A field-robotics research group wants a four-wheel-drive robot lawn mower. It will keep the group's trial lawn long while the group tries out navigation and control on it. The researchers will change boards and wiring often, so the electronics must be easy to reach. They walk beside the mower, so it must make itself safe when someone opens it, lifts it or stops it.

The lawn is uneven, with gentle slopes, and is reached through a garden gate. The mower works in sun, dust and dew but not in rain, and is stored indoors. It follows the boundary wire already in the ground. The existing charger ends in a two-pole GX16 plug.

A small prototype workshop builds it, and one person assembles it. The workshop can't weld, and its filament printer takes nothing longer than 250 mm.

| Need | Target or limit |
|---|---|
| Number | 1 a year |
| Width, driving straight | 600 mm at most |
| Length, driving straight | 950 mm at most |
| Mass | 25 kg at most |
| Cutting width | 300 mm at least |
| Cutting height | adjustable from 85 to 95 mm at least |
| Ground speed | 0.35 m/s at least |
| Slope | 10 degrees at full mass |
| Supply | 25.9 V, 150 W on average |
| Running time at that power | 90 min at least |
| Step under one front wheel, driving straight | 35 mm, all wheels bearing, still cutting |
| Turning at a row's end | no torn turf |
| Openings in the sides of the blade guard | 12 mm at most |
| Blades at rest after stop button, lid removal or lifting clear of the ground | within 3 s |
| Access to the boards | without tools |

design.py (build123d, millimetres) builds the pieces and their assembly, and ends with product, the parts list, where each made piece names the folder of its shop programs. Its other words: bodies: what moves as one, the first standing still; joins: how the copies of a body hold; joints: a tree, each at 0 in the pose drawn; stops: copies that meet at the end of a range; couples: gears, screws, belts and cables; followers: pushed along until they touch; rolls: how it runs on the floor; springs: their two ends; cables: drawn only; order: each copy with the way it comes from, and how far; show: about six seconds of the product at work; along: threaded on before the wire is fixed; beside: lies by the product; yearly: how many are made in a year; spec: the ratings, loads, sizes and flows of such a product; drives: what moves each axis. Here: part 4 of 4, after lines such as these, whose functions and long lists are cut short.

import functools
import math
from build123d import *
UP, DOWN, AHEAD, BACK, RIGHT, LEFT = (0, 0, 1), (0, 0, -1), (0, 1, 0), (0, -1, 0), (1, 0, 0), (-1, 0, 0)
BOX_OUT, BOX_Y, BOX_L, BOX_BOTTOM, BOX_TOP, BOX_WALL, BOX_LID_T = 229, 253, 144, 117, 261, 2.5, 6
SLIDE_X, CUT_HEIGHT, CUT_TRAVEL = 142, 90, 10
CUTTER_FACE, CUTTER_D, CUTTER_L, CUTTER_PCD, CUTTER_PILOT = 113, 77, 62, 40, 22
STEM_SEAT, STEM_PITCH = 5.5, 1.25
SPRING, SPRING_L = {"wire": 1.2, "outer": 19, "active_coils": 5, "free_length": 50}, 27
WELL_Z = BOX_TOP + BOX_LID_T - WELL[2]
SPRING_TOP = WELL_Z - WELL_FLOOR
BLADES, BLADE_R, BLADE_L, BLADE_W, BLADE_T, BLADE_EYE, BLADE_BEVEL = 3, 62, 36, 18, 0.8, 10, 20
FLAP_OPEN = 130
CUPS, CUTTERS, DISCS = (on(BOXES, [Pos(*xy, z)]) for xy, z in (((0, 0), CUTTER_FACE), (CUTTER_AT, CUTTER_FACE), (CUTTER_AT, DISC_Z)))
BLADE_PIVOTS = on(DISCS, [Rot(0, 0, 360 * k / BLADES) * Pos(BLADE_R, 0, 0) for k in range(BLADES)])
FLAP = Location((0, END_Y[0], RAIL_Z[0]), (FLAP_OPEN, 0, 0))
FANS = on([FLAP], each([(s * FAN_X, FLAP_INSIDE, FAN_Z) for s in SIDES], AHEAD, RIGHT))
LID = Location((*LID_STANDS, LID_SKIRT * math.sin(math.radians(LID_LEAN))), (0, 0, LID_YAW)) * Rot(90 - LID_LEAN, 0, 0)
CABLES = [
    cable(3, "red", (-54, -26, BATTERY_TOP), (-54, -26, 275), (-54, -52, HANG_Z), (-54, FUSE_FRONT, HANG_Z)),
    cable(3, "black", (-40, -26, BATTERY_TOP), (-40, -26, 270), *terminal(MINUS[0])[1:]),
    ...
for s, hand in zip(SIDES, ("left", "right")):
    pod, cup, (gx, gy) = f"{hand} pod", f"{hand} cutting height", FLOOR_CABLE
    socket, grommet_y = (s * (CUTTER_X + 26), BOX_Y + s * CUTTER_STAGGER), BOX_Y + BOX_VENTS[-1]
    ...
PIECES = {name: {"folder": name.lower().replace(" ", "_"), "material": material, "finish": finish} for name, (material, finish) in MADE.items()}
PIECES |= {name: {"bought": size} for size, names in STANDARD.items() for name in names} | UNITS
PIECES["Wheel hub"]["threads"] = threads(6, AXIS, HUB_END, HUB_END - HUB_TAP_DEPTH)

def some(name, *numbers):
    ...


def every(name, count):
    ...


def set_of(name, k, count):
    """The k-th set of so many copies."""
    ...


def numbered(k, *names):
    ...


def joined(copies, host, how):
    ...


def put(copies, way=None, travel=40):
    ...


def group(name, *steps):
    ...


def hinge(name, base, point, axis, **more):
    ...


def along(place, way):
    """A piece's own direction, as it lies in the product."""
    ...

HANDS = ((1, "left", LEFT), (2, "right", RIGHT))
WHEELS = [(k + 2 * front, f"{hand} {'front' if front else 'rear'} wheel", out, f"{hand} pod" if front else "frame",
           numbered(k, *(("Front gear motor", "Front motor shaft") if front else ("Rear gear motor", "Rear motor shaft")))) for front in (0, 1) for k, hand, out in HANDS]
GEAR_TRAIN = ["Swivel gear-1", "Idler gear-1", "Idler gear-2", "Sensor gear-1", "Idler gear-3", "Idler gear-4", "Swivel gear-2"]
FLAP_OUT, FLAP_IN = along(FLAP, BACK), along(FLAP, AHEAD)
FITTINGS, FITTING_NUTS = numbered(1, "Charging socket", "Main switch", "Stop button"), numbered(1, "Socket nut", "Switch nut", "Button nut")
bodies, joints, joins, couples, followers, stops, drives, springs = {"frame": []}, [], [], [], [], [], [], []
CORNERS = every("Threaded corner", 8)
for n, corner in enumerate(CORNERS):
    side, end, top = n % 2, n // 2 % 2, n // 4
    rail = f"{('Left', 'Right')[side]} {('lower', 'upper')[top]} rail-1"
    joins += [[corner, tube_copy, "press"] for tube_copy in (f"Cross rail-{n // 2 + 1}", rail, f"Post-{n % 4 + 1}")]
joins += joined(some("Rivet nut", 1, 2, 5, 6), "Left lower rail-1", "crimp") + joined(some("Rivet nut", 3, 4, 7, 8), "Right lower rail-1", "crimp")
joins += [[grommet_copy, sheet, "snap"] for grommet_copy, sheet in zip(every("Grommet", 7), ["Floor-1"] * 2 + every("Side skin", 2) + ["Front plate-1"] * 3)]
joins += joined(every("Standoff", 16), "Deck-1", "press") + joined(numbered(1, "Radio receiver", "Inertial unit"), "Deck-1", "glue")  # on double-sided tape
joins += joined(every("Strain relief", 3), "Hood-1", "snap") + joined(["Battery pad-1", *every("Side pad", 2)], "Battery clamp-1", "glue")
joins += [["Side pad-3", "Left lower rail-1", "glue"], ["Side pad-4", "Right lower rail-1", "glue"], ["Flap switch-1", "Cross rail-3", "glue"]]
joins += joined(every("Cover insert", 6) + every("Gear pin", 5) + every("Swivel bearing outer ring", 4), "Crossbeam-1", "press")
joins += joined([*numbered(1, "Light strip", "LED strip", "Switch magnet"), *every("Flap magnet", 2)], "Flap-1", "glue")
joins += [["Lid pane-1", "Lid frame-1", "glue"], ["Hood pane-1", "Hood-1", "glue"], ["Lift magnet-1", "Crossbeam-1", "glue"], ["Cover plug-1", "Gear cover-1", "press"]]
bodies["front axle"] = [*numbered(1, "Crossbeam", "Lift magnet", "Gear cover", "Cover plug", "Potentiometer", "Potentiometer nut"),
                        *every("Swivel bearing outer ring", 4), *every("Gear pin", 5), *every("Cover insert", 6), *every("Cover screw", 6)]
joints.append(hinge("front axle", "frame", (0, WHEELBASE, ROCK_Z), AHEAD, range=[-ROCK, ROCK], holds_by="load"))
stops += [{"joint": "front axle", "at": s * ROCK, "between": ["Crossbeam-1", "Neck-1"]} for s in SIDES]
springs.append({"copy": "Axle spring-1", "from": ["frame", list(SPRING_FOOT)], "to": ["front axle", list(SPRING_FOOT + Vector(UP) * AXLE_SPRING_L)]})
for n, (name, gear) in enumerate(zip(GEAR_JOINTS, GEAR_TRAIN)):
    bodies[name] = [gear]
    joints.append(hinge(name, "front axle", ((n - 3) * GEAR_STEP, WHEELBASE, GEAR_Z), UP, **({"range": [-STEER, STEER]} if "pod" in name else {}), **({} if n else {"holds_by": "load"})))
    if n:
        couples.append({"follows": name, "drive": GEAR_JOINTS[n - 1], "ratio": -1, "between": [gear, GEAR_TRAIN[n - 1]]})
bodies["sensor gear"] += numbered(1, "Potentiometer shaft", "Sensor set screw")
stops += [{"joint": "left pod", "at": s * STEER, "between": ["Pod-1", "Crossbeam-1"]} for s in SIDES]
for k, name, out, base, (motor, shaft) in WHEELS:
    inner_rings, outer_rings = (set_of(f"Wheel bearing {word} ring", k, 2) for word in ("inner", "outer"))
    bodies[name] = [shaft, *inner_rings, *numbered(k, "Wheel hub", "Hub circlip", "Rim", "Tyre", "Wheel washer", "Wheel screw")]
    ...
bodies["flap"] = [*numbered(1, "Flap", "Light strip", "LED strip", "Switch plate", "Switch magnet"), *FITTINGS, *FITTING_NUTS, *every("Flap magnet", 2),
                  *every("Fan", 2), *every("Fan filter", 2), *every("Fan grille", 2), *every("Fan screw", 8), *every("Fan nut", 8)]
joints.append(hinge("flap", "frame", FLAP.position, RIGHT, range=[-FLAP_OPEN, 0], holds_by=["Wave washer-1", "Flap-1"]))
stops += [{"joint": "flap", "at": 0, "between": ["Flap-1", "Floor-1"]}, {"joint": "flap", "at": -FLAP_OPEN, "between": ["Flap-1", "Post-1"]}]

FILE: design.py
for k, hand, out in HANDS:
    pod, height, wing, cutter, fan = (f"{hand} {word}" for word in ("pod", "cutting height", "wing nut", "cutter", "fan"))
    axis = lambda z: [out[0] * SLIDE_X, BOX_Y, z]
    bodies[pod] += [*numbered(k, "Pod", "Swivel tube", "Cable sleeve", "Gear circlip"), *set_of("Pod insert", k, 4), *set_of("Pod screw", k, 4), *set_of("Swivel bearing inner ring", k, 2)]
    joins += [[f"{name}-{k}", f"Swivel tube-{k}", how] for name, how in (("Swivel gear", "press"), ("Gear circlip", "snap"), ("Cable sleeve", "glue"))]
    joins += joined(set_of("Pod insert", k, 4), f"Pod-{k}", "press")
    joins += joined(set_of("Swivel bearing inner ring", k, 2), f"Swivel tube-{k}", "press") + joined(set_of("Housing insert", k, 4), f"Axle housing-{k}", "press")

    # The motor cup hangs on the height screw; the spring pushes it down and keeps the wing nut tight on the lid.
    bodies[height] = [*numbered(k, "Motor cup", "Cutter motor", "Cup cap", "Height screw", "Height screw nut"),
                      *set_of("Cutter motor washer", k, 4), *set_of("Cutter motor screw", k, 4), *set_of("Cup screw", k, 2)]
    bodies[wing] = [f"Wing nut-{k}"]
    turns, off_the_thread = 360 * CUT_TRAVEL / STEM_PITCH, 18 * 360
    joints += [{"name": height, "type": "slide", "on": "frame", "moves": height, "at": axis(CUTTER_FACE), "axis": list(UP), "range": [-CUT_TRAVEL, CUT_TRAVEL]},
               {"name": wing, "type": "screw", "on": height, "moves": wing, "at": axis(WELL_Z), "axis": list(UP), "pitch": STEM_PITCH, "range": [-turns, off_the_thread], "comes_out": True}]
    followers.append({"joint": height, "between": numbered(k, "Wing nut", "Wing nut washer"), "toward": -1})
    stops += [{"joint": height, "at": CUT_TRAVEL, "between": numbered(k, "Cup cap", "Box lid")}, {"joint": height, "at": -CUT_TRAVEL, "between": numbered(k, "Cup cap", "Side box")}]
    springs.append({"copy": f"Height spring-{k}", "from": [height, axis(SPRING_TOP - SPRING_L)], "to": ["frame", axis(SPRING_TOP)]})

    bodies[cutter] = [*numbered(k, "Cutter motor shaft", "Disc hub", "Hub washer", "Hub screw", "Cutter disc"),
                      *(copy for name in ("Disc screw", "Blade bush", "Blade screw", "Blade nut") for copy in set_of(name, k, BLADES))]
    joints.append(hinge(cutter, height, DISCS[k - 1].position, UP))
    drives.append({"joint": cutter, "by": numbered(k, "Cutter motor", "Cutter motor shaft"), "rated": 0.14, "peak": 0.5, "speed": 18600})
    for n in range((k - 1) * BLADES, k * BLADES):
        bodies[f"blade {n + 1}"] = [f"Blade-{n + 1}"]
        joints.append(hinge(f"blade {n + 1}", cutter, BLADE_PIVOTS[n].position, UP))

    bodies[fan] = [f"Fan rotor-{k}"]
    joints.append(hinge(fan, "flap", FANS[k - 1].position, FLAP_IN))
    drives.append({"joint": fan, "by": numbered(k, "Fan", "Fan rotor"), "rated": 0.001, "peak": 0.002, "speed": 30000})


# Order of assembly

def frame_level(top):
    """The steps for the lower or upper rectangle of the frame."""
    rear, front = CORNERS[4 * top:4 * top + 2], CORNERS[4 * top + 2:4 * top + 4]
    word = ("lower", "upper")[top]
    return [group(f"{word} front end", put(f"Cross rail-{2 * top + 2}"), put(front[0], LEFT), put(front[1], RIGHT)),
            put(f"Cross rail-{2 * top + 1}"), put(rear[0], LEFT), put(rear[1], RIGHT),
            put([f"Left {word} rail-1", f"Right {word} rail-1"], AHEAD), put(f"@{word} front end", AHEAD)]


def wheel_drive(k, name, out, base, motor):
    """The steps that build one drive and screw it into its housing."""
    inward, rings = tuple(-v for v in out), lambda n: numbered(n, "Wheel bearing outer ring", "Wheel bearing inner ring")
    return [group(f"{name} hub", put(f"Wheel hub-{k}"), put(rings(2 * k), inward)),
            group(f"{name} cap", put(f"Bearing cap-{k}"), put(f"@{name} hub", out), put(rings(2 * k - 1), inward), put(f"Hub circlip-{k}", inward), put(f"Lip seal-{k}", out)),
            group(f"{name} drive", put(motor), put(f"Motor plate-{k}", out), put(set_of("Motor screw", k, 4), out), put(f"@{name} cap", out)),
            put(set_of("Cap insert", k, 4), out), put(f"@{name} drive", out, 170), put(set_of("Cap screw", k, 4), out)]


def pod_steps(k, hand, out):
    """A sleeve backs the lower bearing's inner ring from above while the tube is pressed in; the upper bearing follows, pressed on both its rings."""
    rings = lambda n: numbered(n, "Swivel bearing outer ring", "Swivel bearing inner ring")
    return [group(f"{hand} pod", put(f"Pod-{k}"), put(set_of("Pod insert", k, 4), UP), put(f"Swivel tube-{k}", UP), put(set_of("Pod screw", k, 4), UP),
                  put(f"Cable sleeve-{k}", UP, 120), *wheel_drive(*WHEELS[k + 1])),
            put(rings(2 * k - 1), DOWN), put(f"@{hand} pod", DOWN, 90), put(rings(2 * k), UP, 60), put(f"Swivel gear-{k}", UP, 50), put(f"Gear circlip-{k}", UP)]


def box_steps(k, hand, out):
    from_above = lambda copies: {"put": copies, "path": [[25 * out[0], 0, 0], [0, 0, 80]]}
    return [group(f"{hand} cup cap", put(f"Cup cap-{k}"), put(f"Height screw-{k}", DOWN, 70), put(f"Height screw nut-{k}", UP, 70)),
            group(f"{hand} cutter unit", put(f"Motor cup-{k}"), put(numbered(k, "Cutter motor", "Cutter motor shaft"), UP, 140), put(set_of("Cutter motor washer", k, 4), DOWN),
                  put(set_of("Cutter motor screw", k, 4), DOWN), put(f"Disc hub-{k}", DOWN), put(f"Hub washer-{k}", DOWN), put(f"Hub screw-{k}", DOWN)),
            put(f"Side box-{k}", out, 60), from_above(set_of("Box washer", k, 2)), from_above(set_of("Box bolt", k, 2)),
            put(f"@{hand} cutter unit", DOWN, 120), put(f"@{hand} cup cap", UP, 60), put(set_of("Cup screw", k, 2), UP, 60), put(f"Height spring-{k}", UP, 70),
            {"put": [f"Box lid-{k}"], "path": [[0, 0, 50], [150 * out[0], 0, 0]]}, put(set_of("Box lid screw", k, 4), UP), put(f"Wing nut washer-{k}", UP), put(f"Wing nut-{k}", UP)]


def disc_steps(k, hand, out):
    return [group(f"{hand} disc", put(f"Cutter disc-{k}"), put(set_of("Blade", k, BLADES), DOWN), put(set_of("Blade bush", k, BLADES), DOWN),
                  put(set_of("Blade screw", k, BLADES), DOWN), put(set_of("Blade nut", k, BLADES), UP)),
            put(f"@{hand} disc", DOWN), put(set_of("Disc screw", k, BLADES), DOWN)]


def wheel_steps(k, name, out, base, motor):
    return [group(name, put(f"Rim-{k}"), put(f"Tyre-{k}", tuple(-v for v in out), 60)), put(f"@{name}", out, 60), put(f"Wheel washer-{k}", out), put(f"Wheel screw-{k}", out)]


def for_all(steps, rows):
    return [step for row in rows for step in steps(*row)]


order = [
    *frame_level(0), put(every("Rivet nut", 4), DOWN), put(some("Rivet nut", 5, 6), LEFT), put(some("Rivet nut", 7, 8), RIGHT),
    put("Floor-1", DOWN), put(every("Floor screw", 6), DOWN), put(some("Grommet", 1, 2), UP), put("Side pad-3", RIGHT), put("Side pad-4", LEFT),
    put(every("Pillar", 4) + every("Clamp pillar", 2), UP), put(set_of("Pillar screw", 1, 4) + some("Pillar screw", 9, 10), DOWN),
    group("electronics", put("Deck-1"), put(every("Standoff", 16), DOWN), put(["Main board-1", *every("Motor driver", 3)], UP), put(every("Board screw", 16), UP),
          put(numbered(1, "Radio receiver", "Inertial unit"), UP)),
    put("@electronics", UP), put(set_of("Pillar screw", 2, 4), UP), put(every("Post", 4), UP),
    group("upper frame", *frame_level(1), put("Plate frame-1", DOWN), put("Cable bar-1", DOWN), put(every("Bar screw", 6), DOWN), put("Flap switch-1", DOWN)),
    put("@upper frame", UP, 60), put(every("Strike", 2), BACK),

    *[step for k, hand, out in HANDS for step in (put(f"Side skin-{k}", out), put(set_of("Skin screw", k, 8), out), put(f"Grommet-{k + 2}", out))],
    group("rear axle", put("Axle housing-1"), put(set_of("Housing insert", 1, 4), UP), put("Axle channel-1", UP), put(set_of("Channel screw", 1, 4), UP),
          group("right housing", put("Axle housing-2"), put(set_of("Housing insert", 2, 4), UP)), put("@right housing", DOWN), put(set_of("Channel screw", 2, 4), UP),
          *for_all(wheel_drive, WHEELS[:2]), put("Axle saddle-1", UP)),
    put("@rear axle", DOWN), put(every("Axle washer", 4), DOWN, 90), put(every("Axle bolt", 4), DOWN, 130),
    group("front plate", put("Front plate-1"), put(some("Grommet", 5, 6, 7), BACK), put("Lid switch-1", BACK), put("Lid switch nut-1", AHEAD)),
    group("neck", put("Neck-1"), put("Lift switch-1", DOWN), put("Lift switch nut-1", UP), put("Lift switch nut-2", DOWN), put("Boundary sensor-1", DOWN), put(every("Sensor screw", 2), DOWN)),
    put("@front plate", AHEAD), put("@neck", AHEAD), put(every("Neck washer", 4), AHEAD), put(every("Neck screw", 4), AHEAD),
    group("gear cover", put("Gear cover-1"), put(numbered(1, "Potentiometer", "Potentiometer shaft"), UP), put("Potentiometer nut-1", DOWN)),
    group("front axle", put("Crossbeam-1"), put("Lift magnet-1", DOWN), put(every("Cover insert", 6), UP), put(every("Gear pin", 5), UP), *for_all(pod_steps, HANDS),
          *[put(gear, UP) for gear in GEAR_TRAIN[1:-1]], put("@gear cover", UP, 50), put(every("Cover screw", 6), UP), put("Sensor set screw-1", AHEAD, 60), put("Cover plug-1", AHEAD)),
    put("Axle spring-1", UP), put("@front axle", UP, 150), put("Axle pin-1", AHEAD, 170), put("Pin washer-1", UP), put("Pin screw-1", UP, 50),
    put("Beam washer-1", AHEAD), put("Beam bolt-1", AHEAD),
    group("hood", put("Hood-1"), put("Hood pane-1", AHEAD, 30), put("Aerial-1", UP), put("Aerial nut-1", DOWN), put(every("Sonar", 2), AHEAD), put(every("Sonar nut", 2), BACK, 30),
          put("Strain relief-1", LEFT), put("Strain relief-2", RIGHT), put("Strain relief-3", AHEAD)),
    put("@hood", UP, 160),
    put(set_of("Hood screw", 1, 2), LEFT), put(set_of("Hood screw", 2, 2), RIGHT),
    *for_all(box_steps, HANDS), put("Blade guard-1", DOWN), put(every("Guard screw", 6), DOWN),
    group("flap", put("Flap-1"), put("Light strip-1", FLAP_OUT), {"put": ["LED strip-1"], "path": [list(along(FLAP, move)) for move in ((0, 6, 4), (0, 60, 0))]},
          {"put": ["Switch magnet-1"], "path": [list(along(FLAP, move)) for move in ((0, 0, -5), (0, 60, 0))]},
          put(every("Flap magnet", 2), FLAP_IN), put(numbered(1, "Fan", "Fan rotor"), FLAP_IN), put(numbered(2, "Fan", "Fan rotor"), FLAP_IN),
          put(every("Fan filter", 2), FLAP_OUT), put(every("Fan grille", 2), FLAP_OUT), put(every("Fan screw", 8), FLAP_OUT), put(every("Fan nut", 8), FLAP_IN),
          put("Switch plate-1", FLAP_OUT), put(FITTINGS, FLAP_OUT), put(FITTING_NUTS, FLAP_IN)),
    put("Friction washer-1", LEFT), put("Friction washer-2", RIGHT), put("@flap", FLAP_OUT, 60),
    *[put(f"{name}-{k}", out) for k, hand, out in HANDS for name in ("Wave washer", "Pivot bush", "Pivot screw")],
    *for_all(wheel_steps, WHEELS), *for_all(disc_steps, HANDS),
    group("clamp", put("Battery clamp-1"), put("Battery pad-1", DOWN), put(every("Side pad", 2), DOWN)),
    put("Battery-1", UP, 160), put("@clamp", UP, 130), put(every("Clamp washer", 2), UP, 100), put(every("Clamp screw", 2), UP, 110),
    group("power plate", put("Power plate-1"), put(numbered(1, "Fuse holder", "Charge fuse holder", "Relay", "Brake resistor", "Terminal block"), DOWN),
          put(every("Power part screw", 10), UP), put(every("Power part nut", 10), DOWN)),
    put("@power plate", UP, 70), put(every("Power plate screw", 4), UP),
    group("lid", put("Lid frame-1"), put("Lid pane-1", along(LID, UP))), put("@lid", UP)]

product = {
    "name": "Four-wheel-drive robot lawn mower", "yearly": 1, "pieces": PIECES, "bodies": bodies, "joins": joins, "joints": joints, "stops": stops,
    "couples": couples, "followers": followers, "springs": springs, "drives": drives, "cables": CABLES, "order": order,
    "rolls": {"along": list(AHEAD), "wheels": [[name, f"Tyre-{k}"] for k, name, *_ in WHEELS]},
    "beside": numbered(1, "Lid frame", "Lid pane"),
    "show": [{"move": {"flap": -FLAP_OPEN}, "seconds": 1},
             {"move": {"left wing nut": 2160, "right wing nut": 2160}, "seconds": 1},
             {"move": {"roll": 500, "left cutter": 2160, "right cutter": -2160, "left fan": 1800, "right fan": 1800}, "seconds": 2, "steady": True},
             {"move": {"left pod": 60, "left cutter": 3240, "right cutter": -3240}, "seconds": 1},
             {"move": {"left pod": -60, "left cutter": 4860, "right cutter": -4860}, "seconds": 1.5}],
    "spec": {"grams": 20500, "volts": 25.9, "watts": 150}}
